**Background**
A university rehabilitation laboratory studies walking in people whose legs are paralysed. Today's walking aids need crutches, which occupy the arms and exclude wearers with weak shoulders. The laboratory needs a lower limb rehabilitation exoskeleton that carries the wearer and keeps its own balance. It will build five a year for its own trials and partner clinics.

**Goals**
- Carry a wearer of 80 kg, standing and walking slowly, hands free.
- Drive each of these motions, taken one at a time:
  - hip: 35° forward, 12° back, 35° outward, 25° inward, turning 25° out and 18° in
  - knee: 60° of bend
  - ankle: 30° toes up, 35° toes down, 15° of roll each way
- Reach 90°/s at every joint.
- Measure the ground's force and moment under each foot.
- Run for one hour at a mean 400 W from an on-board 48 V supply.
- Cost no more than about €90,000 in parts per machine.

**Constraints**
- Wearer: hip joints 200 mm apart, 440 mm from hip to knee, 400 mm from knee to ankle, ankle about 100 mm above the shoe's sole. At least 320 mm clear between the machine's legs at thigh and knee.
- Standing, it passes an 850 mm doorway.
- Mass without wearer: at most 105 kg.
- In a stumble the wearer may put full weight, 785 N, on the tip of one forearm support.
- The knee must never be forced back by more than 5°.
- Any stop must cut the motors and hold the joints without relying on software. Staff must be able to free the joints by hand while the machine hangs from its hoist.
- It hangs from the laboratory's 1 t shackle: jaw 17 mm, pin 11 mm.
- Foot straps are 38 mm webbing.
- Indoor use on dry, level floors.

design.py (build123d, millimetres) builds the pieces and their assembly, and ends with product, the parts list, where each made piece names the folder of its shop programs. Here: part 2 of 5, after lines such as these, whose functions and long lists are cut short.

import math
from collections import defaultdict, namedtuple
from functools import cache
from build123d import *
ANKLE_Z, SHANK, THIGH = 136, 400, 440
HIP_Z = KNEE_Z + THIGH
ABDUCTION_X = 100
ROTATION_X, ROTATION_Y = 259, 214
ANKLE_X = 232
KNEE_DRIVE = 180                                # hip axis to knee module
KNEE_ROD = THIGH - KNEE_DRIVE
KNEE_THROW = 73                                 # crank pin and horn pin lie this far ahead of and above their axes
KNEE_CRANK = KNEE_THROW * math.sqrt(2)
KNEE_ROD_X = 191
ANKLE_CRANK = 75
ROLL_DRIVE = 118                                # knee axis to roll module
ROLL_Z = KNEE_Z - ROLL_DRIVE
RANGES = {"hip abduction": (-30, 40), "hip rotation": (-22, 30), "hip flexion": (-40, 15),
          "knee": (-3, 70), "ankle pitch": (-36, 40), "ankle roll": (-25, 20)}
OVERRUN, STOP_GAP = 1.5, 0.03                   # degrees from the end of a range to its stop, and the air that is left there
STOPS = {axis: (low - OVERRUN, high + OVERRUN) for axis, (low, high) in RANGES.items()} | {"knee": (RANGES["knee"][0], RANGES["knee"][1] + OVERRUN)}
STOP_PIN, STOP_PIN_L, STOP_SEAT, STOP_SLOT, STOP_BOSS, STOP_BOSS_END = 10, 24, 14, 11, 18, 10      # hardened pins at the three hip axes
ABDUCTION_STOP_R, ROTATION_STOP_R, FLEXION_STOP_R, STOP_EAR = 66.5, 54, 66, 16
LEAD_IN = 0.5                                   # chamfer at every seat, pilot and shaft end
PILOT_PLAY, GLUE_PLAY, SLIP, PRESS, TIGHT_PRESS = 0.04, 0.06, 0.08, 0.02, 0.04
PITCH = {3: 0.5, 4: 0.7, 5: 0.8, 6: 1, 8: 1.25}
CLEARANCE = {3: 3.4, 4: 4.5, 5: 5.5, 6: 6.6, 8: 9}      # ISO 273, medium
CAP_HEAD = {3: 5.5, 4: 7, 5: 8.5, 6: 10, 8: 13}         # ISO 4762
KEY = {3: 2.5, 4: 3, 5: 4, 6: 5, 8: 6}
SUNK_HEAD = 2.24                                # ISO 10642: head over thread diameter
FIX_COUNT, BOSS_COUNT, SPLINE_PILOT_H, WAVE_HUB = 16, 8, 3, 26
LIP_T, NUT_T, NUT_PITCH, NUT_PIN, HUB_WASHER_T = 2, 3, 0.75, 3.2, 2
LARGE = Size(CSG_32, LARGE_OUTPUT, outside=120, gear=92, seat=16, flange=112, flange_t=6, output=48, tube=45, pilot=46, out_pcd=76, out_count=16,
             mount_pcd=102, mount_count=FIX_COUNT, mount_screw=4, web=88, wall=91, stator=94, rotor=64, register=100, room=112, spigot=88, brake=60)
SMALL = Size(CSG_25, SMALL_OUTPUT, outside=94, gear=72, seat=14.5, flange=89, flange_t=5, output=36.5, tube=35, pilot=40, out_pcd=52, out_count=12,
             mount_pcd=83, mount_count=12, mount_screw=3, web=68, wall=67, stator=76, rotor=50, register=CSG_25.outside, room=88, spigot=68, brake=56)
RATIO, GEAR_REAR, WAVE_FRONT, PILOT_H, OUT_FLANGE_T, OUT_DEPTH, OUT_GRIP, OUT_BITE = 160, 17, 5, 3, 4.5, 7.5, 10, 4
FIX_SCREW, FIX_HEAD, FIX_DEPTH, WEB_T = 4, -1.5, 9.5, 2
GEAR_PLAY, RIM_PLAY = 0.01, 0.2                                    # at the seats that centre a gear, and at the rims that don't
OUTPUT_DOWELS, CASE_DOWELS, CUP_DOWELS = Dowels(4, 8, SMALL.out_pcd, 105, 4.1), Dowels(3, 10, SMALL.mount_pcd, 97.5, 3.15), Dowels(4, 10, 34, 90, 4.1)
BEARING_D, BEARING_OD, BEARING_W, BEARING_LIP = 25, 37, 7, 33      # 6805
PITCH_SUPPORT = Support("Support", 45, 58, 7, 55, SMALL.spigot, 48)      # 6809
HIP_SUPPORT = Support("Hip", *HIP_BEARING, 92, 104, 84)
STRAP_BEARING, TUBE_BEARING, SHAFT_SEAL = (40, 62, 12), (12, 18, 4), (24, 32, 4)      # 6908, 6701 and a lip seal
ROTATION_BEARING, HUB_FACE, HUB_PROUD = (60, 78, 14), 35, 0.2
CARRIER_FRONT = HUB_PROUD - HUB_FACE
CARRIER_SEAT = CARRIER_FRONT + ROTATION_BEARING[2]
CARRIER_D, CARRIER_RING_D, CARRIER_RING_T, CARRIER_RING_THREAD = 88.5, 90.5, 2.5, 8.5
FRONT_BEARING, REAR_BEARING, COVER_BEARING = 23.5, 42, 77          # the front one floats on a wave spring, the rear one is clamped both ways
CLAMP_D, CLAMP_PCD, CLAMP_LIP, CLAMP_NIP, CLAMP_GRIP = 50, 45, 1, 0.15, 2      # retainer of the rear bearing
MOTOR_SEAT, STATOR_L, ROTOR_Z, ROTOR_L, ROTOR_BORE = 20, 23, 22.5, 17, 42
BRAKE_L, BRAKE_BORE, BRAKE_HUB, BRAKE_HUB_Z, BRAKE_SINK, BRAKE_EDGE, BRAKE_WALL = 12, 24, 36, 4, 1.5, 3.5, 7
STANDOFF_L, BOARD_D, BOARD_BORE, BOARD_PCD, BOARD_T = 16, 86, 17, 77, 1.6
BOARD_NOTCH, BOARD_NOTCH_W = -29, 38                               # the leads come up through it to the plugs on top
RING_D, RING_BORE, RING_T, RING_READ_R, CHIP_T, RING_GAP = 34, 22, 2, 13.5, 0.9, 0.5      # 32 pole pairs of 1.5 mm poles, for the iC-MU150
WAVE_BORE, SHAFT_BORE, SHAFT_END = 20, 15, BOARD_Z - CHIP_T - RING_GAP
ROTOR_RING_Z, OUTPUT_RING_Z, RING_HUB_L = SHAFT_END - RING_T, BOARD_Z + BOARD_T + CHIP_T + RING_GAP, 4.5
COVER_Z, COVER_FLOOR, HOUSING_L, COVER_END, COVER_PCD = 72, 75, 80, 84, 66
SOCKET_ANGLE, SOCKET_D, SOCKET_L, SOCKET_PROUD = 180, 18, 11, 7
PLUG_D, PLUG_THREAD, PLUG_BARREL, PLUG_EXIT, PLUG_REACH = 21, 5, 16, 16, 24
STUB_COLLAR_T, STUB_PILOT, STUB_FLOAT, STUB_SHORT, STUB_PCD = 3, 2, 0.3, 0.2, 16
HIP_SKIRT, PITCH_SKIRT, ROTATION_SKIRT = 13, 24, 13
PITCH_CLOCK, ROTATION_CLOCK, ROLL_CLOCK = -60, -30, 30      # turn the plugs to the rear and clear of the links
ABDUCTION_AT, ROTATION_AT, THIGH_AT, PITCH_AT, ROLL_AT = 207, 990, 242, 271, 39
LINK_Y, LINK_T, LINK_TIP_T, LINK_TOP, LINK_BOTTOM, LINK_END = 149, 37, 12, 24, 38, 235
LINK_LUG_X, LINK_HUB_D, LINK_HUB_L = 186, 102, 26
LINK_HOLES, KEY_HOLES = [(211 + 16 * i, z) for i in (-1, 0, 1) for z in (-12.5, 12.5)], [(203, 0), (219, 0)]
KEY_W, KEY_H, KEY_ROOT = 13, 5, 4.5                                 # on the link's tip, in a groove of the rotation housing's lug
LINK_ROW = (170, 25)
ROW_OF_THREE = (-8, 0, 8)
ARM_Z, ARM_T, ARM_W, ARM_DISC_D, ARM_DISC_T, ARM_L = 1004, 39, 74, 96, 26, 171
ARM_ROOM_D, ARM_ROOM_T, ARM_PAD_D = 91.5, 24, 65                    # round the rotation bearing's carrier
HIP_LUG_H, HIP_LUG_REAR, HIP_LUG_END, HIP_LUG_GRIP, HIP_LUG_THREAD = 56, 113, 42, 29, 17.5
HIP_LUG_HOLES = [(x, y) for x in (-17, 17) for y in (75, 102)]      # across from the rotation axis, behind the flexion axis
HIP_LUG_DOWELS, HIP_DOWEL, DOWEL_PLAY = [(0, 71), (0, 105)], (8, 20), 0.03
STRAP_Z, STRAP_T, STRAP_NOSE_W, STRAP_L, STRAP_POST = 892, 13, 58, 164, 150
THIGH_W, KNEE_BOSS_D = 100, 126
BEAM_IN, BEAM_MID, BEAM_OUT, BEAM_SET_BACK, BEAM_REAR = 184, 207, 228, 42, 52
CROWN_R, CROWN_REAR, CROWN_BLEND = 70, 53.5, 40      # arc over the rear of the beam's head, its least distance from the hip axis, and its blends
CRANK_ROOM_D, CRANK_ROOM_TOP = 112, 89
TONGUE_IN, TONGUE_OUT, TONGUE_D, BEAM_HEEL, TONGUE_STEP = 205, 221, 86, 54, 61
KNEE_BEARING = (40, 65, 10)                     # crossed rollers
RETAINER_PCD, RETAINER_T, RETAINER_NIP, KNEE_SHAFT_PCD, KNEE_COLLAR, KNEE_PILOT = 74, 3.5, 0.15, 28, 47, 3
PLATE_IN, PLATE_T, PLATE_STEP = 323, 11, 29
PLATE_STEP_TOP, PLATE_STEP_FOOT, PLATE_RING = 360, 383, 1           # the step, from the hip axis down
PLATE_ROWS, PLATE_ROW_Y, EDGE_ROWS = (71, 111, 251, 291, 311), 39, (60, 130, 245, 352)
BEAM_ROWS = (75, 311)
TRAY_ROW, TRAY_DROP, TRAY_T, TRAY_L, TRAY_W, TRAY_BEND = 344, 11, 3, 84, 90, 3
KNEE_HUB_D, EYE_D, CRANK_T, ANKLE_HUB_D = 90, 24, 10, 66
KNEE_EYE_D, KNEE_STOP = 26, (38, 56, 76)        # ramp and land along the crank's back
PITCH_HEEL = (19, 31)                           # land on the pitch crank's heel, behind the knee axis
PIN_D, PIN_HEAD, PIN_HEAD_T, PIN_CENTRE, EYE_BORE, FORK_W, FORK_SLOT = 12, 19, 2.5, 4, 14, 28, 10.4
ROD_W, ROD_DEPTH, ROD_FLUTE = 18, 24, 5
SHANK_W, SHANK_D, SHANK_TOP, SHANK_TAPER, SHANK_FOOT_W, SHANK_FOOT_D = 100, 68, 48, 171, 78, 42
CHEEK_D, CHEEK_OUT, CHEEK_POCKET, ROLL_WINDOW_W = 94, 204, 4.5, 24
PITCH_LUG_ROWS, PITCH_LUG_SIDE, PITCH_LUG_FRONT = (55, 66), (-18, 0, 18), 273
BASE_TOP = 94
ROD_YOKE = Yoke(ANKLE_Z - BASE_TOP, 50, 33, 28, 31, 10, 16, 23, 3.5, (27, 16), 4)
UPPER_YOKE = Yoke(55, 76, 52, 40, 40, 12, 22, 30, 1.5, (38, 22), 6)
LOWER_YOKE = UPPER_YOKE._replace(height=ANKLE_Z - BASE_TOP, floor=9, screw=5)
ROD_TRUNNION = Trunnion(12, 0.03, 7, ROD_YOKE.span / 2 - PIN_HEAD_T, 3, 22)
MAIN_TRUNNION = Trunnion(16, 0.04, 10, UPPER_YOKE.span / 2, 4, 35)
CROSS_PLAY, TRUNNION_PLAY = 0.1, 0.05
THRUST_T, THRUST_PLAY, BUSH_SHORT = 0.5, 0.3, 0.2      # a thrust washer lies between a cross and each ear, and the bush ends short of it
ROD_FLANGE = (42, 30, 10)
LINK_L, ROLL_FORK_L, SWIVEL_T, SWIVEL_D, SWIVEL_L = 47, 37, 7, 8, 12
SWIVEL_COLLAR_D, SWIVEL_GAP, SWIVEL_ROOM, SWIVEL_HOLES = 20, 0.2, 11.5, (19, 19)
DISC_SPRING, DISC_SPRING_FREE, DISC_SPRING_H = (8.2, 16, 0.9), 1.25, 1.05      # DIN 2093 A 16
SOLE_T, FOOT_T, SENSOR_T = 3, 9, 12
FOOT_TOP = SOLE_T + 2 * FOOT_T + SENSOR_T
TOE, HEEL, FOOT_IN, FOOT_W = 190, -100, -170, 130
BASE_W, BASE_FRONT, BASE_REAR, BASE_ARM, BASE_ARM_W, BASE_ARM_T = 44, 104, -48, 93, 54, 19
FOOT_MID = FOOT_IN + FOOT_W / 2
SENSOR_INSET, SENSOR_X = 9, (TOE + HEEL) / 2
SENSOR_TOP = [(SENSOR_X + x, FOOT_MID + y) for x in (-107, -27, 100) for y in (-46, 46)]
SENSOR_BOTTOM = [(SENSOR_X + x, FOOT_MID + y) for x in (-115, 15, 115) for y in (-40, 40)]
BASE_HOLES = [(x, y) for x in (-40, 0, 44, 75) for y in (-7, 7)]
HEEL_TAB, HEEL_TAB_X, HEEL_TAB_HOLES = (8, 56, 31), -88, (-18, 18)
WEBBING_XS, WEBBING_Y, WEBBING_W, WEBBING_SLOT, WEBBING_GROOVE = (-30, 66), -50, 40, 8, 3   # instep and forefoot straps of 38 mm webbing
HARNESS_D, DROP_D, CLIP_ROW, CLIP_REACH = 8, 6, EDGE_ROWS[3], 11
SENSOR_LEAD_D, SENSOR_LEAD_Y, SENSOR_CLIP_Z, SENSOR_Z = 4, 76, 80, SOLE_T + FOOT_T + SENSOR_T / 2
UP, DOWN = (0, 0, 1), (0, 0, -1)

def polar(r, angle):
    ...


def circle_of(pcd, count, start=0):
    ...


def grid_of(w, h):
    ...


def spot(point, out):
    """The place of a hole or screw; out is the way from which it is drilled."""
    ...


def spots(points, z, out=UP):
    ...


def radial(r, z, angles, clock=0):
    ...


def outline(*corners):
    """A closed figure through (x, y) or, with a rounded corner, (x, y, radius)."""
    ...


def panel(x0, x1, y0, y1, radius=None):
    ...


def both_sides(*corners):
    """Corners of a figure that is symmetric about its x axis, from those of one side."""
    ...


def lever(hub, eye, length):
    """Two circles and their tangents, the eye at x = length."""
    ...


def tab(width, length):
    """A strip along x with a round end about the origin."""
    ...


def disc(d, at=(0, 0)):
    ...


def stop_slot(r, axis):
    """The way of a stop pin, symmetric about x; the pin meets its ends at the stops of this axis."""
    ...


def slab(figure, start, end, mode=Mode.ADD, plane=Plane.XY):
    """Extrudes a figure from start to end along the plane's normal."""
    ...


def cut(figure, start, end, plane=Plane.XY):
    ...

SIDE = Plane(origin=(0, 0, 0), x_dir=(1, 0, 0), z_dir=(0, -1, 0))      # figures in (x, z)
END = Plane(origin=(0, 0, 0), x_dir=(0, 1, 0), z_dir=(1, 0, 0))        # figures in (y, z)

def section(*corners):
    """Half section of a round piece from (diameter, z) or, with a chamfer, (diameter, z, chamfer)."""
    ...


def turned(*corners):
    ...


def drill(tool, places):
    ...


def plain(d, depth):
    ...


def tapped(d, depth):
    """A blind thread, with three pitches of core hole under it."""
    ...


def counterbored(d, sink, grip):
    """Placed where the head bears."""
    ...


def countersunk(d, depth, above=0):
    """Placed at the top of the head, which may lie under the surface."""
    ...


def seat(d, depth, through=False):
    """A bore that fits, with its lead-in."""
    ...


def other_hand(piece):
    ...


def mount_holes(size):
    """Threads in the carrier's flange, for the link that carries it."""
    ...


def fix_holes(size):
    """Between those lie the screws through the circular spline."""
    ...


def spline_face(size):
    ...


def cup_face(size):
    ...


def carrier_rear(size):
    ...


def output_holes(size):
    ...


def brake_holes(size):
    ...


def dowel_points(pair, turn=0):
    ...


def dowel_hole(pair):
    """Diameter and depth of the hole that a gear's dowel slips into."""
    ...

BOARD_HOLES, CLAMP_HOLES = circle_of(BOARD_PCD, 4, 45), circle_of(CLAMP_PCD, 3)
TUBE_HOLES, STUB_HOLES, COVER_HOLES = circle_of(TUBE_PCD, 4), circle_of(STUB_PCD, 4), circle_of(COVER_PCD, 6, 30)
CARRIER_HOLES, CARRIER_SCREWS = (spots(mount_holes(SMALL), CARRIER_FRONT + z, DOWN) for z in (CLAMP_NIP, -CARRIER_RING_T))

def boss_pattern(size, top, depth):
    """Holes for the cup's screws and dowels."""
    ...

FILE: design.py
def carrier_section():
    front, bore, rear, rim, step = CARRIER_FRONT + CLAMP_NIP, ROTATION_BEARING[1], carrier_rear(SMALL), SMALL.flange - GEAR_PLAY, CARRIER_SEAT + LIP_T
    return [(bore, front, LEAD_IN), (CARRIER_D, front), (CARRIER_D, -ROTATION_SKIRT), (rim, -ROTATION_SKIRT), (rim, rear, LEAD_IN), (SMALL.web, rear, LEAD_IN),
            (SMALL.web, step), (SMALL.gear, step), (SMALL.gear, CARRIER_SEAT), (bore, CARRIER_SEAT)]


def make_bearing_carrier():
    """Holds the rotation bearing, centred in the housing's skirt; the circular spline's screws go into it"""
    with BuildPart() as carrier:
        revolve(section(*carrier_section()), Axis.Z)
        drill(tapped(3, CARRIER_RING_THREAD), CARRIER_HOLES)
        drill(tapped(FIX_SCREW, FIX_DEPTH), spots(fix_holes(SMALL), carrier_rear(SMALL)))
    return carrier.part


def carrier_ring_section():
    front = CARRIER_FRONT - CARRIER_RING_T
    return [(SMALL.gear, front, 0.3), (CARRIER_RING_D, front), (CARRIER_RING_D, CARRIER_FRONT), (SMALL.gear, CARRIER_FRONT)]


def make_carrier_ring():
    """Clamps the rotation bearing's outer ring in its carrier"""
    with BuildPart() as clamp:
        revolve(section(*carrier_ring_section()), Axis.Z)
        drill(countersunk(3, CARRIER_RING_T), CARRIER_SCREWS)
    return clamp.part


def make_driver_board():
    """Servo drive with both encoder chips"""
    with BuildPart() as board:
        with BuildSketch():
            Circle(BOARD_D / 2)
            Circle(BOARD_BORE / 2, mode=Mode.SUBTRACT)
            add(panel(-BOARD_D, BOARD_NOTCH, -BOARD_NOTCH_W / 2, BOARD_NOTCH_W / 2, 3), mode=Mode.SUBTRACT)
            with Locations(*BOARD_HOLES):
                Circle(1.6, mode=Mode.SUBTRACT)
        extrude(amount=BOARD_T)
    return board.part


# ---------------------------------------------------------------- bought parts of the modules
def ring(bore, outside, z0, z1):
    return turned((bore, z0), (outside, z0), (outside, z1), (bore, z1))


def make_bearing_ring(sizes, outer):
    """One ring of a sealed ball bearing; the balls count with the outer one."""
    bore, outside, width = sizes
    land, groove, seat_d = bore + 0.32 * (outside - bore), bore + 0.18 * (outside - bore), outside if outer else bore
    race = [(land, 0), (land, 0.3 * width), (groove, 0.4 * width), (groove, 0.6 * width), (land, 0.7 * width), (land, width)]
    return turned(*race, (seat_d, width), (seat_d, 0))


def make_circular_spline(size):
    gear, face = size.set, spline_face(size)
    outside, pilot, bore, front = gear.outside - GEAR_PLAY, gear.pilot - GEAR_PLAY, gear.cup + 0.2, face - SPLINE_PILOT_H      # both h6
    with BuildPart() as spline:
        revolve(section((bore, front), (pilot, front, 0.3), (pilot, face), (outside, face, 0.3), (outside, size.seat, 0.3), (bore, size.seat)), Axis.Z)
        drill(plain(gear.hole, gear.width), spots(fix_holes(size), size.seat))
    return spline.part


def make_flexspline(size):
    gear, face = size.set, cup_face(size)
    floor = face + gear.boss_t
    with BuildPart() as cup:
        revolve(section((gear.bore, face, 0.3), (gear.boss, face), (gear.boss, floor - 1), (gear.cup, floor - 1), (gear.cup, size.seat),
                        (gear.cup - 2, size.seat), (gear.cup - 2, floor), (gear.bore, floor)), Axis.Z)
        boss_pattern(size, floor, gear.boss_t)
    return cup.part


def make_wave_generator(size):
    """The rigid kind, bored for the shaft; it has two threads for a puller."""
    front = spline_face(size)
    with BuildPart() as wave:
        add(ring(WAVE_BORE, size.set.cup - 2.2, front, size.seat - 1))
        add(ring(WAVE_BORE, WAVE_HUB, front, GEAR_REAR - 1))
        drill(plain(4, GEAR_REAR), spots(circle_of(BEARING_LIP, 2), front, DOWN))
    return wave.part


def make_roller_ring(sizes, outer):
    """One ring of a sealed crossed roller bearing."""
    bore, outside, width = sizes
    mid = (bore + outside) / 2
    return ring(mid + 0.1, outside, 0, width) if outer else ring(bore, mid - 0.1, 0, width)


def make_output_ring():
    """On a hub that is screwed to the encoder tube's end."""
    bore, head = TUBE_BEARING[0], SUNK_HEAD * 3
    return turned((bore, 0, 0.3), (RING_D, 0), (RING_D, RING_T), (bore + 4, RING_T), (bore + 4, RING_HUB_L), (head, RING_HUB_L),
                  (CLEARANCE[3], RING_HUB_L - (head - CLEARANCE[3]) / 2), (CLEARANCE[3], RING_T), (bore, RING_T))


def make_stator(size):
    return ring(size.rotor + 1, size.stator - GLUE_PLAY, MOTOR_SEAT, MOTOR_SEAT + STATOR_L)


def make_rotor(size):
    return ring(ROTOR_BORE, size.rotor, ROTOR_Z, ROTOR_Z + ROTOR_L)


def make_brake(size):
    """It lifts off over the rotor's encoder ring; its disc slides on the splines of the hub, and is drawn as one with it"""
    bore, room = BRAKE_HUB + 1, size.brake - 2 * BRAKE_WALL
    with BuildPart() as brake:
        revolve(section((bore, 0), (size.brake, 0), (size.brake, BRAKE_L), (bore, BRAKE_L), (bore, 10.5), (room, 10.5), (room, 8), (bore, 8)), Axis.Z)
        drill(counterbored(3, BRAKE_SINK, BRAKE_L), spots(brake_holes(size), BRAKE_L - BRAKE_SINK))
    return brake.part


def make_brake_disc(size):
    rim = size.brake - 2 * BRAKE_WALL - 1
    return turned((BRAKE_BORE, BRAKE_HUB_Z), (BRAKE_HUB, BRAKE_HUB_Z), (BRAKE_HUB, 8.1), (rim, 8.1), (rim, 10.4), (BRAKE_HUB, 10.4), (BRAKE_HUB, BRAKE_L), (BRAKE_BORE, BRAKE_L))


def make_standoff(d, flats, length, stud):
    with BuildPart() as standoff:
        with BuildSketch():
            RegularPolygon(flats / 2, 6, major_radius=False)
        extrude(amount=length)
        slab(disc(d), -stud, 0)
        drill(plain(d, 6), spots([(0, 0)], length))
    return standoff.part


def make_socket():
    """M18 x 1 panel socket for power, bus and stop channels."""
    inside = SOCKET_PROUD - SOCKET_L
    return turned((0, inside), (SOCKET_D, inside), (SOCKET_D, 0), (PLUG_D, 0), (PLUG_D, 1.5), (SOCKET_D, 1.5), (SOCKET_D, SOCKET_PROUD, LEAD_IN), (0, SOCKET_PROUD))


def make_plug(tee=False):
    """Keyed plug, moulded on to the harness, which leaves along x."""
    with BuildPart() as plug:
        revolve(section((0, 0), (SOCKET_D, 0), (SOCKET_D, -PLUG_THREAD), (PLUG_D, -PLUG_THREAD), (PLUG_D, 5), (15, 5), (15, PLUG_EXIT), (0, PLUG_EXIT)), Axis.Z)
        slab(disc(PLUG_BARREL, (0, PLUG_EXIT)), -PLUG_REACH if tee else -PLUG_BARREL / 2, PLUG_REACH, plane=END)
    return plug.part


def make_cable_clip(d, screw=3):
    with BuildPart() as clip:
        slab(disc(d + 2, (CLIP_REACH, d / 2 + 1)), -4, 4, plane=SIDE)
        slab(tab(8, CLIP_REACH), 0, 1)
        cut(disc(d + 0.2, (CLIP_REACH, d / 2 + 1)), -4, 4, SIDE)
        cut(disc(CLEARANCE[screw]), 0, 1)
    return clip.part


# ---------------------------------------------------------------- standard parts
@cache
def make_screw(standard, d, length):
    with BuildPart() as screw:
        tip = [(d, 0.12 * d - length), (0.76 * d, -length), (0, -length)]
        if standard == "ISO4762":
            top, key = d, KEY[d]
            revolve(section((0, d), (CAP_HEAD[d], d, 0.1 * d), (CAP_HEAD[d], 0), (d, 0), *tip), Axis.Z)
        else:
            top, key = 0, KEY[d] * 0.8
            head = [(SUNK_HEAD * d, 0), (d, (1 - SUNK_HEAD) * d / 2)] if standard == "ISO10642" else [(d, 0)]
            revolve(section((0, 0), *head, *tip), Axis.Z)
        with BuildSketch(Plane.XY.offset(top)):
            RegularPolygon(key / 2, 6, major_radius=False)
        extrude(amount=-0.5 * d, mode=Mode.SUBTRACT)
    return screw.part


def make_disc_spring():
    """As fitted; it stands on its outer rim."""
    bore, outside, thick = DISC_SPRING
    return turned((outside, 0), (outside, thick), (bore, DISC_SPRING_H), (bore, DISC_SPRING_H - thick))


def make_shoulder_screw():
    shoulder = SWIVEL_D - 0.03      # f9
    with BuildPart() as screw:
        revolve(section((0, 5.5), (13, 5.5, 0.5), (13, 0), (shoulder, 0), (shoulder, -SWIVEL_L), (6, -SWIVEL_L), (6, -SWIVEL_L - 11, 0.6), (0, -SWIVEL_L - 11)), Axis.Z)
        with BuildSketch(Plane.XY.offset(5.5)):
            RegularPolygon(2, 6, major_radius=False)
        extrude(amount=-3.3, mode=Mode.SUBTRACT)
    return screw.part


def make_dowel(d, length):
    return turned((0, 0), (d, 0, 0.4), (d, length, 0.4), (0, length))


# ================================================================ hip
def blend(plan, radius):
    """Rounds the hollow corners of a plan, as the cutter leaves them."""
    face, hollow = plan.face(), []
    for corner in face.outer_wire().vertices():
        inside = sum(face.is_inside(Vector(corner) + polar(0.5, a + 5)) for a in range(0, 360, 10))
        hollow += [corner] * (inside > 19)
    return face.fillet_2d(radius, hollow)


def joined(*figures, radius=8):
    with BuildSketch() as plan:
        add(figures)
    return blend(plan.sketch, radius)


def output_face(size, z, sink, out=DOWN):
    """Pilot bore and bolt circle for a gear's output at z; the heads bear sink from it."""
    way = out[2]
    drill(seat(size.pilot, 45), [spot((0, 0, z), (0, 0, -way))])
    drill(counterbored(4, 15, sink), spots(output_holes(size), z + way * sink, out))
    if size is SMALL:
        drill(seat(*dowel_hole(OUTPUT_DOWELS)), spots(dowel_points(OUTPUT_DOWELS), z, (0, 0, -way)))


LINK_OUTPUT = ABDUCTION_AT - LARGE.output - LINK_Y
LINK_GRIP, LINK_OUTPUT_GRIP = 6, LINK_OUTPUT - OUT_BITE
LINK_SCREWS, KEY_SCREWS = (spots([(x - ABDUCTION_X, z) for x, z in points], LINK_TIP_T - LINK_GRIP, DOWN) for points in (LINK_HOLES, KEY_HOLES))
ABDUCTION_PIN = spot((ABDUCTION_STOP_R, 0, LINK_T), UP)


def make_left_abduction_link():
    """x outward, y down, z to the rear."""
    shoulder, end, half = LINK_LUG_X - ABDUCTION_X, LINK_END - ABDUCTION_X, (KEY_W - PRESS) / 2
    with BuildPart() as link:
        for hub, front, rear in ((LINK_HUB_D, 0, LINK_HUB_L), (LARGE.outside, LINK_HUB_L, LINK_T)):
            slab(joined(disc(hub), panel(0, end, -LINK_TOP, LINK_BOTTOM)), front, rear)
        cut(panel(shoulder, 150, -50, 50), LINK_TIP_T, LINK_T)     # the rotation module's lug bears on this shoulder
        slab(joined(panel(shoulder - 5, shoulder, -LINK_TOP, LINK_TOP), panel(shoulder - 1, end, -half, half), radius=KEY_ROOT), LINK_TIP_T, LINK_TIP_T + KEY_H)
        cut(disc(LARGE.gear + 4), LINK_OUTPUT, LINK_T)
        output_face(LARGE, LINK_OUTPUT, LINK_OUTPUT_GRIP)
        drill(counterbored(6, LINK_TIP_T - LINK_GRIP, LINK_GRIP + KEY_H), LINK_SCREWS + KEY_SCREWS)
        drill(seat(STOP_PIN - PRESS, STOP_SEAT), [ABDUCTION_PIN])
        drill(tapped(3, 6), spots([(LINK_ROW[0] - ABDUCTION_X + x, LINK_ROW[1]) for x in ROW_OF_THREE], 0, DOWN))
    return link.part


def make_right_abduction_link():
    return other_hand(make_left_abduction_link())


def on_lug(points):
    return [(ROTATION_Y - y, x) for x, y in points]


def on_both_sides(x, z):
    return [spot((x, s * ARM_W / 2, z), (0, s, 0)) for s in (-1, 1)]


ARM_OUTPUT, STOP_SLOT_DEPTH = ROTATION_AT + HUB_FACE - ARM_Z, STOP_PIN_L - STOP_SEAT
ARM_CLIP_AT = (80, 30)
ARM_SIDE_HOLES, ARM_SMALL_HOLES, STRAP_SIDE_HOLES = on_both_sides(128, 15), on_both_sides(*ARM_CLIP_AT) + on_both_sides(118, 30), on_both_sides(83, STRAP_T / 2)
STRAP_H = HIP_Z - HIP_LUG_H / 2 - STRAP_Z
ARM_SCREWS, STRAP_SCREWS = spots(on_lug(HIP_LUG_HOLES), HIP_LUG_GRIP), spots(on_lug(HIP_LUG_HOLES), STRAP_H - HIP_LUG_GRIP, DOWN)
DOWEL_HOLE = (HIP_DOWEL[0] + DOWEL_PLAY, HIP_DOWEL[1] / 2 + 1)


def make_hip_arm():
    """From the rotation module's output to the flexion module; x forward, z up."""
    with BuildPart() as arm:
        slab(tab(ARM_W, ARM_L), 0, ARM_T)
        slab(joined(disc(ARM_DISC_D), tab(ARM_W, 60)), 0, ARM_DISC_T)
        cut(disc(LARGE.outside + 4, (ROTATION_Y, HIP_Z - ARM_Z)), -ARM_W, ARM_W, SIDE)
        chamfer(arm.edges().group_by(Axis.Z)[0].sort_by(Axis.X)[-1], 2.5)     # clears the root of the lug
        cut(disc(ARM_ROOM_D), 0, ARM_ROOM_T)
        slab(disc(ARM_PAD_D), ARM_OUTPUT, ARM_ROOM_T)                         # shuts the bearing's inner ring in
        cut(stop_slot(ROTATION_STOP_R, "hip rotation"), 0, STOP_SLOT_DEPTH)
        cut(panel(65, 98, -29, 29, 8), 0, ARM_T - 6)
        output_face(SMALL, ARM_OUTPUT, OUT_GRIP, UP)
        drill(counterbored(8, ARM_T - HIP_LUG_GRIP, HIP_LUG_GRIP), ARM_SCREWS)
        drill(seat(*DOWEL_HOLE), spots(on_lug(HIP_LUG_DOWELS), 0, DOWN))
        drill(tapped(4, 6), ARM_SIDE_HOLES)
        drill(tapped(3, 5), ARM_SMALL_HOLES)
    return arm.part


def make_hip_strap():
    """Second support of the rotation module; x forward, z up."""
    half, nose, post, (_, outside, width) = ARM_W / 2, STRAP_NOSE_W / 2, ROTATION_Y - HIP_LUG_REAR, STRAP_BEARING
    with BuildPart() as strap:
        slab(tab(ARM_W, STRAP_L), 0, STRAP_T)
        slab(panel(post, STRAP_POST, -half, half), 0, STRAP_H)
        for s in (-1, 1):                                                     # lets the thigh swing back
            cut(outline((post + 8, s * half), (post + 24, s * nose, 12), (STRAP_L, s * nose), (STRAP_L, s * half)), 0, STRAP_H)
        drill(seat(outside - PRESS, width), spots([(0, 0)], STRAP_T))
        cut(disc(outside - 5), 0, STRAP_T)
        drill(counterbored(8, STRAP_H - HIP_LUG_GRIP, HIP_LUG_GRIP), STRAP_SCREWS)
        drill(seat(*DOWEL_HOLE), spots(on_lug(HIP_LUG_DOWELS), STRAP_H))
        drill(tapped(3, 5), STRAP_SIDE_HOLES)
    return strap.part


# ================================================================ thigh: x down, y to the rear, z outward
def by_flank(hub, eye, throw, rise, off, along):
    """A point off from a crank's axis, square to its upper (off > 0) or lower flank, and along that; the crank points forward and rises by this angle."""
    slope = rise - math.copysign(math.degrees(math.asin((hub - eye) / 2 / throw)), off)
    (ox, oy), (ax, ay) = polar(off, 180 - slope), polar(along, 270 - slope)
    return ox + ax, oy + ay

def by_knee_crank(knee, off, along):
    x, y = by_flank(KNEE_HUB_D, KNEE_EYE_D, KNEE_CRANK, 45 - knee, off, along)
    return KNEE_DRIVE + x, y


KNEE_GEAR_SEAT = THIGH_AT - LARGE.flange_t - BEAM_IN
KNEE_GEAR_SCREWS = spots([(KNEE_DRIVE + x, y) for x, y in mount_holes(LARGE)], KNEE_GEAR_SEAT - 10, DOWN)
RETAINER_HOLES, KNEE_SHAFT_HOLES = circle_of(RETAINER_PCD, 6), circle_of(KNEE_SHAFT_PCD, 6)


def edge_holes(z, sides=(-1, 1)):
    return [spot((x, s * THIGH_W / 2, z), (0, s, 0)) for x in EDGE_ROWS for s in sides]


BEAM_EDGE_HOLES = edge_holes(BEAM_MID - BEAM_IN + 8, (-1,))


def make_left_thigh_beam():
    half, mid, out, tongue = THIGH_W / 2, BEAM_MID - BEAM_IN, BEAM_OUT - BEAM_IN, TONGUE_OUT - BEAM_IN - RETAINER_NIP
    room, above, flank, (straight, bent) = CRANK_ROOM_D / 2, KNEE_DRIVE - CRANK_ROOM_TOP, KNEE_HUB_D / 2 + STOP_GAP, STOPS["knee"]
    with BuildPart() as beam:
        shaft = outline(*both_sides((0, half), (THIGH - 80, half, 20), (THIGH - 64, TONGUE_D / 2, 20), (THIGH, TONGUE_D / 2)))
        slab(joined(disc(LARGE.outside), disc(KNEE_BOSS_D, (KNEE_DRIVE, 0)), disc(TONGUE_D, (THIGH, 0)), shaft, radius=10), 0, out)
        slab(disc(LARGE.outside, (KNEE_DRIVE, 0)), out, KNEE_GEAR_SEAT)
        cut(panel(-40, 40, BEAM_REAR, 70), 0, out)                            # clears the back plate with the hip turned in
        crown = disc(2 * CROWN_R, polar(CROWN_REAR - CROWN_R, 90 - RANGES["hip flexion"][0]))
        cut(panel(-CROWN_R, 0, -CROWN_R, CROWN_R) - crown, 0, out)            # and with the thigh swung forward as well
        fillet([edge for edge in beam.edges().filter_by(Axis.Z) if edge.center().X < 0], CROWN_BLEND)
        cut(panel(THIGH - BEAM_HEEL, THIGH + 50, -60, 60), 0, TONGUE_IN - BEAM_IN)
        cut(panel(THIGH - TONGUE_STEP, THIGH + 50, -60, 60), tongue, out)
        # room for the knee crank and its rod; the crank's flanks meet a land at each end of the knee's range
        cut(disc(CRANK_ROOM_D, (KNEE_DRIVE, 0)), 0, mid)
        ramp, *land = KNEE_STOP
        upper = [(*by_knee_crank(straight, room, ramp), 12), *[(*by_knee_crank(straight, flank, along), 2) for along in land]]
        lower = [by_knee_crank(bent, -flank, along) for along in (88, 0)]
        cut(outline(by_knee_crank(straight, room, 0), *upper, (above, -half - 1), (above, -80), *lower, (KNEE_DRIVE, 0)), 0, mid)
        cut(panel(KNEE_DRIVE, THIGH + 50, -80, -BEAM_SET_BACK), 0, mid)
        # lightening pockets
        cut(outline((79, -18, 7), (92, -18, 7), (123, 36, 7), (79, 36, 7)), 6, out)
        cut(panel(KNEE_DRIVE + 68, THIGH - 68, -36, 36, 8), 6, out)
        # hip output, knee module and knee bearing
        hip_face = THIGH_AT - LARGE.output - BEAM_IN
        cut(disc(LARGE.gear + 4), hip_face, out)
        output_face(LARGE, hip_face, LINK_OUTPUT_GRIP)
        cut(stop_slot(FLEXION_STOP_R, "hip flexion"), out - STOP_SLOT_DEPTH, out)
        drill(seat(LARGE.gear, KNEE_GEAR_SEAT - mid), [spot((KNEE_DRIVE, 0, KNEE_GEAR_SEAT), UP)])
        drill(counterbored(4, KNEE_GEAR_SEAT - 10 - mid, 10), KNEE_GEAR_SCREWS)
        drill(seat(KNEE_BEARING[1], KNEE_BEARING[2] - RETAINER_NIP), [spot((THIGH, 0, tongue), UP)])     # the ring stands proud, and the retainer clamps it
        cut(disc(KNEE_BEARING[1] - 7, (THIGH, 0)), 0, tongue)
        drill(tapped(3, 7.5), spots([(THIGH + x, y) for x, y in RETAINER_HOLES], tongue))
        drill(tapped(3, 5), BEAM_EDGE_HOLES)
        for row, hole in zip(BEAM_ROWS, (tapped(3, 6), plain(3, 6))):
            drill(hole, spots([(row, y) for y in ROW_OF_THREE], 0, DOWN))
    return beam.part


def make_right_thigh_beam():
    return other_hand(make_left_thigh_beam())


PLATE_RECESS = THIGH_AT + COVER_END - PLATE_IN
STUBS = {"Hip axle": (0, 0, HIP_SUPPORT), "Stub axle": (THIGH, PLATE_STEP, PITCH_SUPPORT)}      # along the plate, and its inner face there
PLATE_FACE = PLATE_T - PLATE_RING
PLATE_STUB_SCREWS = [spots([(at + x, y) for x, y in STUB_HOLES], z + PLATE_FACE) for at, z, _ in STUBS.values()]
PLATE_COVER_SCREWS = spots([(KNEE_DRIVE + y, x) for x, y in circle_of(COVER_PCD, 6, 30)], PLATE_FACE)


def stub_seat(support):
    """How deep a stub axle's collar lies in the outer plate."""
    return THIGH_AT + COVER_BEARING + support.width + STUB_COLLAR_T - PLATE_IN


def plate_side():
    """The outer plate seen from the front: it steps out round the pitch module."""
    top, foot, low = PLATE_STEP_TOP, PLATE_STEP_FOOT, PLATE_STEP + PLATE_T
    lag = PLATE_T * math.tan(math.atan2(PLATE_STEP, foot - top) / 2)
    return outline((-70, 0), (top + lag, 0, 19), (foot + lag, PLATE_STEP, 8.5), (THIGH + 70, PLATE_STEP), (THIGH + 70, low),
                   (foot, low, 19), (top, PLATE_T, 8.5), (-70, PLATE_T))


def make_outer_plate():
    """Holds the flexion, knee and pitch modules from outside."""
    half, foot, low = THIGH_W / 2, PLATE_STEP_FOOT, PLATE_STEP + PLATE_T
    with BuildPart() as plate:
        nose = Pos(foot + 9, 0) * lever(THIGH_W, TONGUE_D, THIGH - foot - 9)
        slab(joined(disc(LARGE.outside), disc(LARGE.outside, (KNEE_DRIVE, 0)), panel(0, foot + 9, -half, half), nose, radius=10), 0, low)
        slab(plate_side(), -70, 70, Mode.INTERSECT, SIDE)
        for x, z, size in ((0, 0, LARGE), (KNEE_DRIVE, 0, LARGE), (THIGH, PLATE_STEP, SMALL)):
            cut(disc(size.spigot, (x, 0)), z + PLATE_FACE, z + PLATE_T)
        drill(seat(LARGE.spigot, PLATE_RECESS), [spot((KNEE_DRIVE, 0, 0), DOWN)])
        for x, z, support in STUBS.values():
            floor = z + stub_seat(support) - STUB_PILOT
            cut(disc(support.boss + 2, (x, 0)), z, floor)
            drill(seat(support.collar, STUB_PILOT), [spot((x, 0, floor), DOWN)])
        drill(countersunk(3, PLATE_T), sum(PLATE_STUB_SCREWS, []))
        drill(countersunk(4, PLATE_T), PLATE_COVER_SCREWS)
        drill(plain(4, PLATE_T), spots([(x, s * PLATE_ROW_Y) for x in (*PLATE_ROWS, TRAY_ROW) for s in (-1, 1)], PLATE_T))
        drill(tapped(3, 5), edge_holes(PLATE_T / 2))
    return plate.part


TRAY_FLANGE = 7


def make_cross_plate():
    """Shelf over the right knee; x down from its screws, z outward."""
    inner, under = TRAY_BEND, TRAY_DROP + TRAY_T
    with BuildPart() as tray:
        slab(outline((-TRAY_FLANGE, 0), (under, 0, inner + TRAY_T), (under, -TRAY_L), (TRAY_DROP, -TRAY_L), (TRAY_DROP, -TRAY_T, inner),
                     (-TRAY_FLANGE, -TRAY_T)), -TRAY_W / 2, TRAY_W / 2, plane=SIDE)
        fillet(tray.edges().filter_by(Axis.X).group_by(Axis.Z)[0], 5)
        drill(plain(CLEARANCE[4], TRAY_T), spots([(0, -PLATE_ROW_Y), (0, PLATE_ROW_Y)], 0))
    return tray.part


KNEE_CRANK_L = THIGH_AT - LARGE.output - KNEE_ROD_X + CRANK_T / 2
ANKLE_CRANK_L = ROLL_AT - SMALL.output + CRANK_T / 2
CRANK_GRIP = 4


def crank(size, hub, eye, throw, length, heel=None):
    reach = size.gear / 2 + 1
    with BuildPart() as piece:
        slab(lever(hub, eye, throw), 0, CRANK_T)
        if heel:
            slab(heel, 0, CRANK_T)
        cut(panel(-reach, reach, -hub, hub), length, CRANK_T)                 # steps back from the output hub and its carrier
        output_face(size, length, CRANK_GRIP)
        drill(seat(EYE_BORE, CRANK_T), spots([(throw, 0)], CRANK_T))
    return piece.part


def make_knee_crank():
    return crank(LARGE, KNEE_HUB_D, KNEE_EYE_D, KNEE_CRANK, KNEE_CRANK_L)


def make_ankle_crank():
    return crank(SMALL, ANKLE_HUB_D, EYE_D, ANKLE_CRANK, ANKLE_CRANK_L)


def make_pitch_crank():
    """With the toes up, its heel meets the top of the shank"""
    tilt, hub = -STOPS["ankle pitch"][0], ANKLE_HUB_D / 2
    land = [Vector(-along, SHANK_TOP - STOP_GAP).rotate(Axis.Z, tilt) for along in PITCH_HEEL]
    near = land[0]
    tangent = polar(hub, math.degrees(math.atan2(near.Y, near.X) - math.acos(hub / near.length)))
    heel = outline(*both_sides(tangent, *[(corner.X, corner.Y, 3) for corner in land]))
    return crank(SMALL, ANKLE_HUB_D, EYE_D, ANKLE_CRANK, ANKLE_CRANK_L, heel)


KNEE_SHAFT_L = TONGUE_OUT - CHEEK_OUT + KNEE_PILOT - 0.2


def knee_shaft_section():
    journal = KNEE_BEARING[0] - 0.01
    return [(16, 4), (KNEE_COLLAR, 4, LEAD_IN), (KNEE_COLLAR, 0), (journal, 0), (journal, -KNEE_SHAFT_L, LEAD_IN), (16, -KNEE_SHAFT_L)]


def make_knee_shaft():
    """Clamps the knee bearing's inner ring to the shank"""
    with BuildPart() as shaft:
        revolve(section(*knee_shaft_section()), Axis.Z)
        drill(tapped(4, 10), spots(KNEE_SHAFT_HOLES, -KNEE_SHAFT_L, DOWN))
    return shaft.part


def knee_spacer_section():
    length, bore = TONGUE_OUT - KNEE_BEARING[2] - CHEEK_OUT, KNEE_BEARING[0] + 0.1
    return [(bore, 0), (KNEE_COLLAR, 0, 0.3), (KNEE_COLLAR, length, 0.3), (bore, length, LEAD_IN)]


def make_knee_spacer():
    with BuildPart() as spacer:
        revolve(section(*knee_spacer_section()), Axis.Z)
    return spacer.part


def knee_retainer_section():
    return [(KNEE_BEARING[1] - 7, 0), (TONGUE_D - 1, 0), (TONGUE_D - 1, RETAINER_T, 0.3), (KNEE_BEARING[1] - 7, RETAINER_T, 0.3)]


def make_knee_retainer():
    with BuildPart() as retainer:
        revolve(section(*knee_retainer_section()), Axis.Z)
        drill(countersunk(3, RETAINER_T), spots(RETAINER_HOLES, RETAINER_T))
    return retainer.part


# ================================================================ rods: x down, y across, z to the rear
SLOT_CORNER = 3.2


def pin_bore(at, axis):
    """Reamed in line, with a recess for the pin's head and one for its cap."""
    ends = [spot(Vector(at) + Vector(axis) * s * FORK_W / 2, Vector(axis) * s) for s in (-1, 1)]
    drill(plain(PIN_HEAD + 0.2, PIN_HEAD_T), ends)
    drill(seat(PIN_D, FORK_W - 2 * PIN_HEAD_T, True), [ends[0] * Pos(0, 0, -PIN_HEAD_T)])


def fork(width, length, depth, at=Pos()):
    slab(at * tab(width, length), -FORK_W / 2, FORK_W / 2, plane=SIDE)
    cut(at * panel(-30, depth, -FORK_SLOT / 2, FORK_SLOT / 2, SLOT_CORNER), -width, width)
    pin_bore(at.position, (0, 1, 0))


def rod_body(start, end, flute_from, flute_to):
    """An I section."""
    slab(panel(start, end, -ROD_W / 2, ROD_W / 2), -ROD_DEPTH / 2, ROD_DEPTH / 2)
    for s in (-1, 1):
        cut(panel(flute_from, flute_to, 3.5 - ROD_DEPTH / 2, ROD_DEPTH / 2 - 3.5, 4.5), s * (ROD_W / 2 - ROD_FLUTE), s * ROD_W / 2, SIDE)


def crank_relief(depth):
    cut(panel(-30, depth, -FORK_SLOT / 2, FORK_SLOT / 2, SLOT_CORNER), -2, 20)      # the crank's flank passes here at full swing


def rod_screws(end):
    return [spot((end - ROD_FLANGE[2], y, z), (-1, 0, 0)) for y, z in grid_of(*ROD_YOKE.holes)]


def rod_foot(end):
    wide, deep, thick = ROD_FLANGE
    slab(panel(end - thick, end, -wide / 2, wide / 2), -deep / 2, deep / 2)
    drill(plain(CLEARANCE[4], thick), rod_screws(end))


def make_knee_rod():
    with BuildPart() as rod:
        rod_body(40, KNEE_ROD - 25, 72, KNEE_ROD - 36)
        fork(30, 44, 34)
        fork(30, 31, 26, Pos(KNEE_ROD, 0) * Rot(0, 0, 180))
        crank_relief(67)
    return rod.part


PITCH_ROD_L = SHANK - ROD_YOKE.height
ROLL_ROD_TOP = ROLL_Z - LINK_L - ROLL_FORK_L - SWIVEL_T - SWIVEL_GAP
ROLL_ROD_L = ROLL_ROD_TOP - ANKLE_Z - ROD_YOKE.height


def make_pitch_rod():
    with BuildPart() as rod:
        rod_body(30, PITCH_ROD_L, 52, PITCH_ROD_L - ROD_FLANGE[2] - 3)
        fork(FORK_W, 33, 22)
        crank_relief(47)
        rod_foot(PITCH_ROD_L)
        drill(plain(3.2, ROD_DEPTH), spots([(x, 0) for x in range(58, 340, 90)], ROD_DEPTH / 2))
    return rod.part


def make_roll_rod():
    with BuildPart() as rod:
        rod_body(0, ROLL_ROD_L, 20, ROLL_ROD_L - ROD_FLANGE[2] - 3)      # the flutes stop short of the swivel's thread
        rod_foot(ROLL_ROD_L)
        drill(tapped(6, 13), [spot((0, 0, 0), (-1, 0, 0))])
    return rod.part


def make_roll_link():
    """Two crossed pins between roll crank and roll rod."""
    shoulder = LINK_L - FORK_W / 2 - 1
    with BuildPart() as link:
        slab(tab(FORK_W, shoulder), -FORK_W / 2, FORK_W / 2)
        cut(panel(-30, 28.5, -FORK_SLOT / 2, FORK_SLOT / 2, SLOT_CORNER), -FORK_W, FORK_W, SIDE)
        slab(Pos(LINK_L, 0) * Rot(0, 0, 180) * tab(KNEE_EYE_D, LINK_L - shoulder), -CRANK_T / 2, CRANK_T / 2, plane=SIDE)
        pin_bore((0, 0, 0), UP)
        drill(seat(EYE_BORE, CRANK_T), [spot((LINK_L, CRANK_T / 2, 0), (0, 1, 0))])
    return link.part


SWIVEL_THREADS, SWIVEL_THREAD = [spot((ROLL_FORK_L, y, z), (1, 0, 0)) for y, z in grid_of(*SWIVEL_HOLES)], 6
SWIVEL_SCREWS, SWIVEL_COLLAR_T = spots(grid_of(*SWIVEL_HOLES), 0, DOWN), SWIVEL_L - SWIVEL_T - SWIVEL_GAP


def make_roll_fork():
    """Holds the swivel's collar and the head of its screw over the bronze plate."""
    with BuildPart() as piece:
        fork(FORK_W, ROLL_FORK_L, 18)
        drill(plain(14, 40), [spot((ROLL_FORK_L - SWIVEL_ROOM, 0, 0), (1, 0, 0))])
        drill(plain(SWIVEL_COLLAR_D + 0.5, SWIVEL_ROOM), [spot((ROLL_FORK_L, 0, 0), (1, 0, 0))])
        drill(tapped(3, SWIVEL_THREAD), SWIVEL_THREADS)
    return piece.part


def make_swivel_plate():
    """Greased; thrust bearing both ways, and the bush of the shoulder screw."""
    with BuildPart() as plate:
        slab(panel(-FORK_W / 2, FORK_W / 2, -FORK_W / 2, FORK_W / 2, 1.5), 0, SWIVEL_T)
        drill(seat(SWIVEL_D, SWIVEL_T), spots([(0, 0)], SWIVEL_T))
        cut(disc(DISC_SPRING[1] + 1), 0, 2 * DISC_SPRING_H - SWIVEL_GAP)
        drill(countersunk(3, SWIVEL_T), SWIVEL_SCREWS)
    return plate.part


def swivel_collar_section():
    return [(SWIVEL_D + 0.1, 0), (SWIVEL_COLLAR_D, 0, 0.3), (SWIVEL_COLLAR_D, SWIVEL_COLLAR_T, 0.3), (SWIVEL_D + 0.1, SWIVEL_COLLAR_T, LEAD_IN)]


def make_swivel_collar():
    """Spreads the rod's pull from the screw's head over the bronze plate"""
    with BuildPart() as collar:
        revolve(section(*swivel_collar_section()), Axis.Z)
    return collar.part


def link_pin_section():
    shank, end = PIN_D - 0.03, 2 * PIN_HEAD_T - FORK_W
    return [(0, PIN_HEAD_T - PIN_CENTRE / 2), (PIN_CENTRE, PIN_HEAD_T), (PIN_HEAD, PIN_HEAD_T, 0.3), (PIN_HEAD, 0), (shank, 0, 0.4), (shank, end, LEAD_IN), (0, end)]


def make_link_pin():
    with BuildPart() as pin:
        revolve(section(*link_pin_section()), Axis.Z)
        drill(tapped(3, 8.5), [spot((0, 0, 2 * PIN_HEAD_T - FORK_W), DOWN)])
    return pin.part


def pin_cap_section():
    top = SUNK_HEAD * 3
    return [(CLEARANCE[3], 0), (PIN_HEAD, 0), (PIN_HEAD, PIN_HEAD_T, 0.3), (top, PIN_HEAD_T), (CLEARANCE[3], PIN_HEAD_T - (top - CLEARANCE[3]) / 2)]


def make_pin_cap():
    with BuildPart() as cap:
        revolve(section(*pin_cap_section()), Axis.Z)
    return cap.part


# ================================================================ shank: x down from the knee, y to the rear, z outward
SHANK_IN = ANKLE_X - SHANK_W / 2
SHANK_L = SHANK - UPPER_YOKE.height
CHEEK_T, HORN_IN = CHEEK_OUT - SHANK_IN, KNEE_ROD_X - CRANK_T / 2 - SHANK_IN
ROLL_GEAR_SCREWS = [spot((ROLL_DRIVE + x, SHANK_D / 2 - 8, SHANK_W / 2 + z), (0, -1, 0)) for x, z in mount_holes(SMALL)]
ROLL_DOWEL_HOLES = [spot((ROLL_DRIVE + x, SHANK_D / 2, SHANK_W / 2 - z), (0, 1, 0)) for x, z in dowel_points(CASE_DOWELS, ROLL_CLOCK)]
SHANK_YOKE_HOLES = [spot((SHANK_L, y, SHANK_W / 2 + z), (1, 0, 0)) for z, y in grid_of(*UPPER_YOKE.holes)]
KNEE_SHAFT_SCREWS = spots(KNEE_SHAFT_HOLES, CHEEK_T - KNEE_PILOT - 8, DOWN)
SHANK_SLOPE = (SHANK_D - SHANK_FOOT_D) / 2 / (SHANK_L - SHANK_TAPER)
SHANK_CLIP_HOLES = [spot((SHANK_TAPER - 3, SHANK_D / 2, SHANK_W - 15), (0, 1, 0)),
                    spot((SHANK_L - 6, SHANK_FOOT_D / 2 + 6 * SHANK_SLOPE, SHANK_W / 2), (SHANK_SLOPE, 1, 0))]


def roll_window_end(angle):
    """Where the roll crank's flank crosses the shank's outer face when it has swung by this angle."""
    normal = math.radians(angle) + math.acos((ANKLE_HUB_D - EYE_D) / 2 / ANKLE_CRANK)
    return (ANKLE_HUB_D / 2 + STOP_GAP - SHANK_W / 2 * math.cos(normal)) / math.sin(normal)


def horn():
    eye, cheek, pin = KNEE_EYE_D / 2, CHEEK_D / 2, -KNEE_THROW
    with BuildSketch() as figure:
        with BuildLine():
            FilletPolyline((-cheek, -20), (-cheek, pin + eye), (pin, pin + eye), radius=10)
            ThreePointArc((pin, pin + eye), (pin - eye, pin), (pin, pin - eye))
            TangentArc((pin, pin - eye), (64, -cheek), tangent=(1, 0))
            Polyline((64, -cheek), (64, -20), (-cheek, -20))
        make_face()
    return figure.sketch.face()


def make_left_shank():
    half, foot, cheek, mid, inset = SHANK_D / 2, SHANK_FOOT_D / 2, CHEEK_D / 2, SHANK_W / 2, (SHANK_W - SHANK_FOOT_W) / 2
    with BuildPart() as shank:
        slab(outline(*both_sides((SHANK_TOP, half, 5), (SHANK_TAPER, half), (SHANK_L, foot))), 0, SHANK_W)
        # the pitch crank's flank meets this land with the toes down
        land = [by_flank(ANKLE_HUB_D, EYE_D, ANKLE_CRANK, -STOPS["ankle pitch"][1], -ANKLE_HUB_D / 2 - STOP_GAP, along) for along in (30, 65)]
        cut(outline(*land, (land[0][0], land[1][1])), 0, SHANK_W)
        for z, s in ((0, 1), (SHANK_W, -1)):
            cut(outline((SHANK_TAPER, z), (SHANK_L, z + s * inset), (SHANK_L, z)), -half, half, SIDE)
        slab(outline((-cheek, -cheek), (64, -cheek), (75, -half, 10), (90, -half), (90, half), (75, half, 10), (64, cheek, 10), (-cheek, cheek, cheek - 1)), 0, CHEEK_T)
        slab(horn(), HORN_IN, HORN_IN + CRANK_T)
        drill(seat(EYE_BORE, CRANK_T), spots([(-KNEE_THROW, -KNEE_THROW)], HORN_IN, DOWN))
        # recesses in the inner face
        cut(outline((-39, -39, 7), (36, -39, 7), (36, -23, 3), (88, -23, 7), (88, 23, 7), (36, 23, 3), (36, 39, 7), (-39, 39, 38)), 0, CHEEK_POCKET)
        cut(panel(148, 166, -23, 23, 4.5), 0, 18)
        drill(tapped(3, 5), [spot((32, -27, CHEEK_POCKET), DOWN), spot((102, -15, 0), DOWN)])
        # knee shaft
        drill(seat(KNEE_BEARING[0], KNEE_PILOT), spots([(0, 0)], CHEEK_T))
        drill(counterbored(4, 8, 9), KNEE_SHAFT_SCREWS)
        # roll module and the window for its crank, whose ends are the roll axis' stops
        drill(seat(SMALL.gear, half), [spot((ROLL_DRIVE, half, mid), (0, 1, 0))])
        cut(disc(SMALL.gear + 0.5, (ROLL_DRIVE, mid)), 0, half, SIDE)
        drill(counterbored(3, SHANK_D, 8), ROLL_GEAR_SCREWS)
        drill(seat(*dowel_hole(CASE_DOWELS)), ROLL_DOWEL_HOLES)
        below, above = (roll_window_end(abs(end)) for end in STOPS["ankle roll"])
        cut(panel(ROLL_DRIVE - above, ROLL_DRIVE + below, -ROLL_WINDOW_W / 2, ROLL_WINDOW_W / 2, 6.5), mid + 8, SHANK_W)
        # four pockets leave an H section with a rib down its middle
        top, end, lean = SHANK_TAPER + 3, SHANK_L - 10, inset / (SHANK_L - SHANK_TAPER)
        for s in (-1, 1):
            wall = [(x, mid + s * (mid - 4 - lean * (x - SHANK_TAPER)), 5.5) for x in (end, top)]
            pocket = outline((top, mid + s * 2, 5.5), (end, mid + s * 2, 5.5), *wall)
            cut(pocket, 2.5, half, SIDE)
            cut(pocket, -half, -2.5, SIDE)
        # threads for the pitch module and the yoke
        drill(tapped(5, 13), spots([(x, y) for x in PITCH_LUG_ROWS for y in PITCH_LUG_SIDE], SHANK_W))
        drill(tapped(4, 9), [spot((x, s * half, PITCH_LUG_FRONT - SHANK_IN), (0, s, 0)) for x in PITCH_LUG_ROWS for s in (-1, 1)])
        drill(plain(6, 10), SHANK_YOKE_HOLES)
        drill(tapped(3, 5), SHANK_CLIP_HOLES)
    return shank.part


def make_right_shank():
    return other_hand(make_left_shank())


# ================================================================ universal joints
def yoke_screws(size):
    return spots([(x, y) for y, x in grid_of(*size.holes)], size.height - size.floor + size.screw, DOWN)


def yoke(size):
    """The ears lie on y, the foot at z = height."""
    with BuildPart() as piece:
        stem = panel(-size.width / 2, size.width / 2, 0, size.height)
        slab(joined(disc(size.boss), stem, radius=8) if size.boss > size.width else Rot(0, 0, 90) * tab(size.width, size.height), -size.span / 2, size.span / 2, plane=SIDE)
        cut(panel(-size.boss, size.boss, -size.gap / 2, size.gap / 2), -size.boss, size.height - size.floor)
        ears = [spot((0, s * size.span / 2, 0), (0, s, 0)) for s in (-1, 1)]
        drill(plain(size.bush_flange + 0.2, size.flange_t), ears)
        drill(seat(size.bore, size.span / 2), [ear * Pos(0, 0, -size.flange_t) for ear in ears])
        if size is ROD_YOKE:
            drill(plain(size.screw, size.floor), spots([(x, y) for y, x in grid_of(*size.holes)], size.height))
        else:
            drill(counterbored(size.screw, size.screw, size.floor), yoke_screws(size))
    return piece.part


def make_rod_yoke():
    return yoke(ROD_YOKE)


def make_upper_yoke():
    return yoke(UPPER_YOKE)


def make_lower_yoke():
    return yoke(LOWER_YOKE)


def trunnion_threads(trunnion):
    """Places and depth of the threads in the floors of a cross's bores."""
    return radial(trunnion.floor, 0, range(0, 360, 90)), trunnion.floor - 1.9


def cross_reach(size):
    return size.gap / 2 - THRUST_T - CROSS_PLAY


def cross(size, trunnion):
    """Four ground pins are pressed into it through the bushes, and screwed down on the floors of their bores"""
    reach, arm, (floors, thread_l) = cross_reach(size), trunnion.bore * 0.75, trunnion_threads(trunnion)
    with BuildPart() as piece:
        slab(joined(panel(-reach, reach, -arm, arm), panel(-arm, arm, -reach, reach), radius=5.5), -arm, arm)
        drill(seat(trunnion.bore, reach - trunnion.floor), radial(reach, 0, range(0, 360, 90)))
        drill(plain(trunnion.screw - PITCH[trunnion.screw], 2 * trunnion.floor), floors[:2])
        drill(plain(trunnion.screw, thread_l), floors)
    return piece.part


def make_rod_cross():
    return cross(ROD_YOKE, ROD_TRUNNION)


def make_ankle_cross():
    return cross(UPPER_YOKE, MAIN_TRUNNION)


def trunnion_section(trunnion):
    outside, length, bore, head = trunnion.bore + trunnion.press, trunnion.end - trunnion.floor, CLEARANCE[trunnion.screw], SUNK_HEAD * trunnion.screw
    mouth = [(bore, length)] if trunnion is ROD_TRUNNION else [(head, length), (bore, length - (head - bore) / 2)]
    return [(bore, 0), (outside, 0, 0.3), (outside, length, 0.3), *mouth]


def trunnion_pin(trunnion):
    """Hardened and ground. The screw of a rod's pin bears on a cap, that of a main pin in the pin's own end."""
    with BuildPart() as pin:
        revolve(section(*trunnion_section(trunnion)), Axis.Z)
    return pin.part


def make_rod_trunnion():
    return trunnion_pin(ROD_TRUNNION)


def make_ankle_trunnion():
    return trunnion_pin(MAIN_TRUNNION)


def yoke_bush_section(size, trunnion):
    bore, outside, length = trunnion.bore + trunnion.press + TRUNNION_PLAY, size.bore + TIGHT_PRESS, (size.span - size.gap) / 2 - BUSH_SHORT
    recess, under_cap = PIN_HEAD + 0.6, -PIN_HEAD_T - 2 * CROSS_PLAY
    mouth = [(bore, under_cap, 0.3), (recess, under_cap), (recess, 0)] if trunnion is ROD_TRUNNION else [(bore, 0, 0.3)]
    return [*mouth, (size.bush_flange, 0), (size.bush_flange, -size.flange_t), (outside, -size.flange_t), (outside, -length, 0.3), (bore, -length)]


def yoke_bush(size, trunnion):
    """Greased; its bore closes by 0.02 when it is pressed in."""
    with BuildPart() as bush:
        revolve(section(*yoke_bush_section(size, trunnion)), Axis.Z)
    return bush.part


def make_rod_yoke_bush():
    return yoke_bush(ROD_YOKE, ROD_TRUNNION)


def make_ankle_yoke_bush():
    return yoke_bush(UPPER_YOKE, MAIN_TRUNNION)


def thrust_washer(size, trunnion):
    """Greased; it passes a cross's push along the trunnion to the yoke's ear"""
    with BuildPart() as washer:
        with BuildSketch():
            Circle(size.bush_flange / 2)
            Circle((trunnion.bore + THRUST_PLAY) / 2, mode=Mode.SUBTRACT)
        extrude(amount=THRUST_T)
    return washer.part


def make_rod_thrust_washer():
    return thrust_washer(ROD_YOKE, ROD_TRUNNION)


def make_ankle_thrust_washer():
    return thrust_washer(UPPER_YOKE, MAIN_TRUNNION)


# ================================================================ foot: x forward from the ankle, y outward, z up
BASE_H = BASE_TOP - FOOT_TOP
BASE_CLIP_HOLE = spot((BASE_REAR, 0, SENSOR_CLIP_Z - FOOT_TOP), (-1, 0, 0))
BASE_YOKE_SCREWS = spots([(a + x, b + y) for a, b in ((ANKLE_CRANK, 0), (0, ANKLE_CRANK)) for x, y in grid_of(*ROD_YOKE.holes)], BASE_H - 11, DOWN)


def make_left_ankle_base():
    half, under = BASE_W / 2, BASE_H - BASE_ARM_T
    with BuildPart() as base:
        slab(joined(panel(BASE_REAR, BASE_FRONT, -half, half), panel(-BASE_ARM_W / 2, BASE_ARM_W / 2, 0, BASE_ARM), radius=17), 0, BASE_H)
        cut(outline((half, -1), (half, under, 38), (BASE_ARM + 5, under), (BASE_ARM + 5, -1)), -50, 50, END)
        for s in (-1, 1):
            cut(panel(48, BASE_FRONT - 5, 5, BASE_H - 5, 5.5), s * (half - 8), s * half, SIDE)
        for start, end in ((-33, -7), (7, 38)):
            cut(panel(start, end, 5 - half, half - 5, 6.5), 0, BASE_H - 20)
        drill(tapped(6, 13), spots(BASE_HOLES, 0, DOWN))
        drill(tapped(5, 14), spots(grid_of(*LOWER_YOKE.holes), BASE_H))
        drill(counterbored(4, BASE_H, 11), BASE_YOKE_SCREWS)
        drill(tapped(3, 5), [BASE_CLIP_HOLE])
    return base.part


def make_right_ankle_base():
    return other_hand(make_left_ankle_base())


def foot_corners(inset=0):
    inner, toe_side, outer = FOOT_IN + inset, FOOT_IN + FOOT_W - inset / 2, BASE_W / 2 - inset
    return [(TOE - inset, inner, 3), (TOE - inset, toe_side, 3), (BASE_FRONT - inset / 2, outer, 3), (BASE_REAR + inset / 2, outer, 3),
            (HEEL + inset, toe_side, 3), (HEEL + inset, inner, 3)]


HEEL_TAB_SCREWS = spots([(HEEL_TAB_X, FOOT_MID + y) for y in HEEL_TAB_HOLES], 0, DOWN)


def make_left_upper_foot_plate():
    """Each strap goes down a slot, under the plate and up a notch in its inner edge, so that it loads this plate only and not the sensor."""
    with BuildPart() as plate:
        slab(outline(*foot_corners()), 0, FOOT_T)
        for x in WEBBING_XS:
            rear, front, outer = x - WEBBING_W / 2, x + WEBBING_W / 2, WEBBING_Y + WEBBING_SLOT / 2
            cut(panel(rear, front, outer - WEBBING_SLOT, outer, SLOT_CORNER), 0, FOOT_T)
            cut(panel(rear, front, FOOT_IN - WEBBING_SLOT, FOOT_IN + WEBBING_SLOT, SLOT_CORNER), 0, FOOT_T)
            cut(panel(rear, front, FOOT_IN, WEBBING_Y), 0, WEBBING_GROOVE)
        drill(countersunk(5, FOOT_T), spots(SENSOR_TOP, FOOT_T))
        drill(countersunk(6, FOOT_T), spots(BASE_HOLES, 0, DOWN))
        drill(countersunk(4, FOOT_T), HEEL_TAB_SCREWS)
    return plate.part


def make_right_upper_foot_plate():
    return other_hand(make_left_upper_foot_plate())

def make_left_lower_foot_plate():
    with BuildPart() as plate:
        slab(outline(*foot_corners()), 0, FOOT_T)
        for start, end in ((-56, 48), (72, 146)):
            cut(panel(start, end, FOOT_MID - 30, FOOT_MID + 30, 10), 4, FOOT_T)
        drill(countersunk(5, FOOT_T), spots(SENSOR_BOTTOM, 0, DOWN))
    return plate.part


def make_right_lower_foot_plate():
    return other_hand(make_left_lower_foot_plate())


def make_sole():
    with BuildPart() as sole:
        slab(outline(*foot_corners(4)), -SOLE_T / 2, SOLE_T / 2)
    return sole.part


def make_heel_tab():
    thick, wide, high = HEEL_TAB
    with BuildPart() as heel:
        slab(outline((-wide / 2, 0), (wide / 2, 0), (wide / 2, high, 5), (-wide / 2, high, 5)), -thick / 2, thick / 2, plane=END)
        drill(tapped(4, 9), spots([(0, y) for y in HEEL_TAB_HOLES], 0, DOWN))
    return heel.part


SENSOR_HOLES = SENSOR_TOP + SENSOR_BOTTOM


def make_force_sensor():
    """It follows the plates out under the ankle base, so that the weight can stand near the roll axis."""
    with BuildPart() as sensor:
        slab(outline(*foot_corners(SENSOR_INSET)), -SENSOR_T / 2, SENSOR_T / 2)
        drill(plain(5, SENSOR_T), spots(SENSOR_HOLES, SENSOR_T / 2))
    return sensor.part
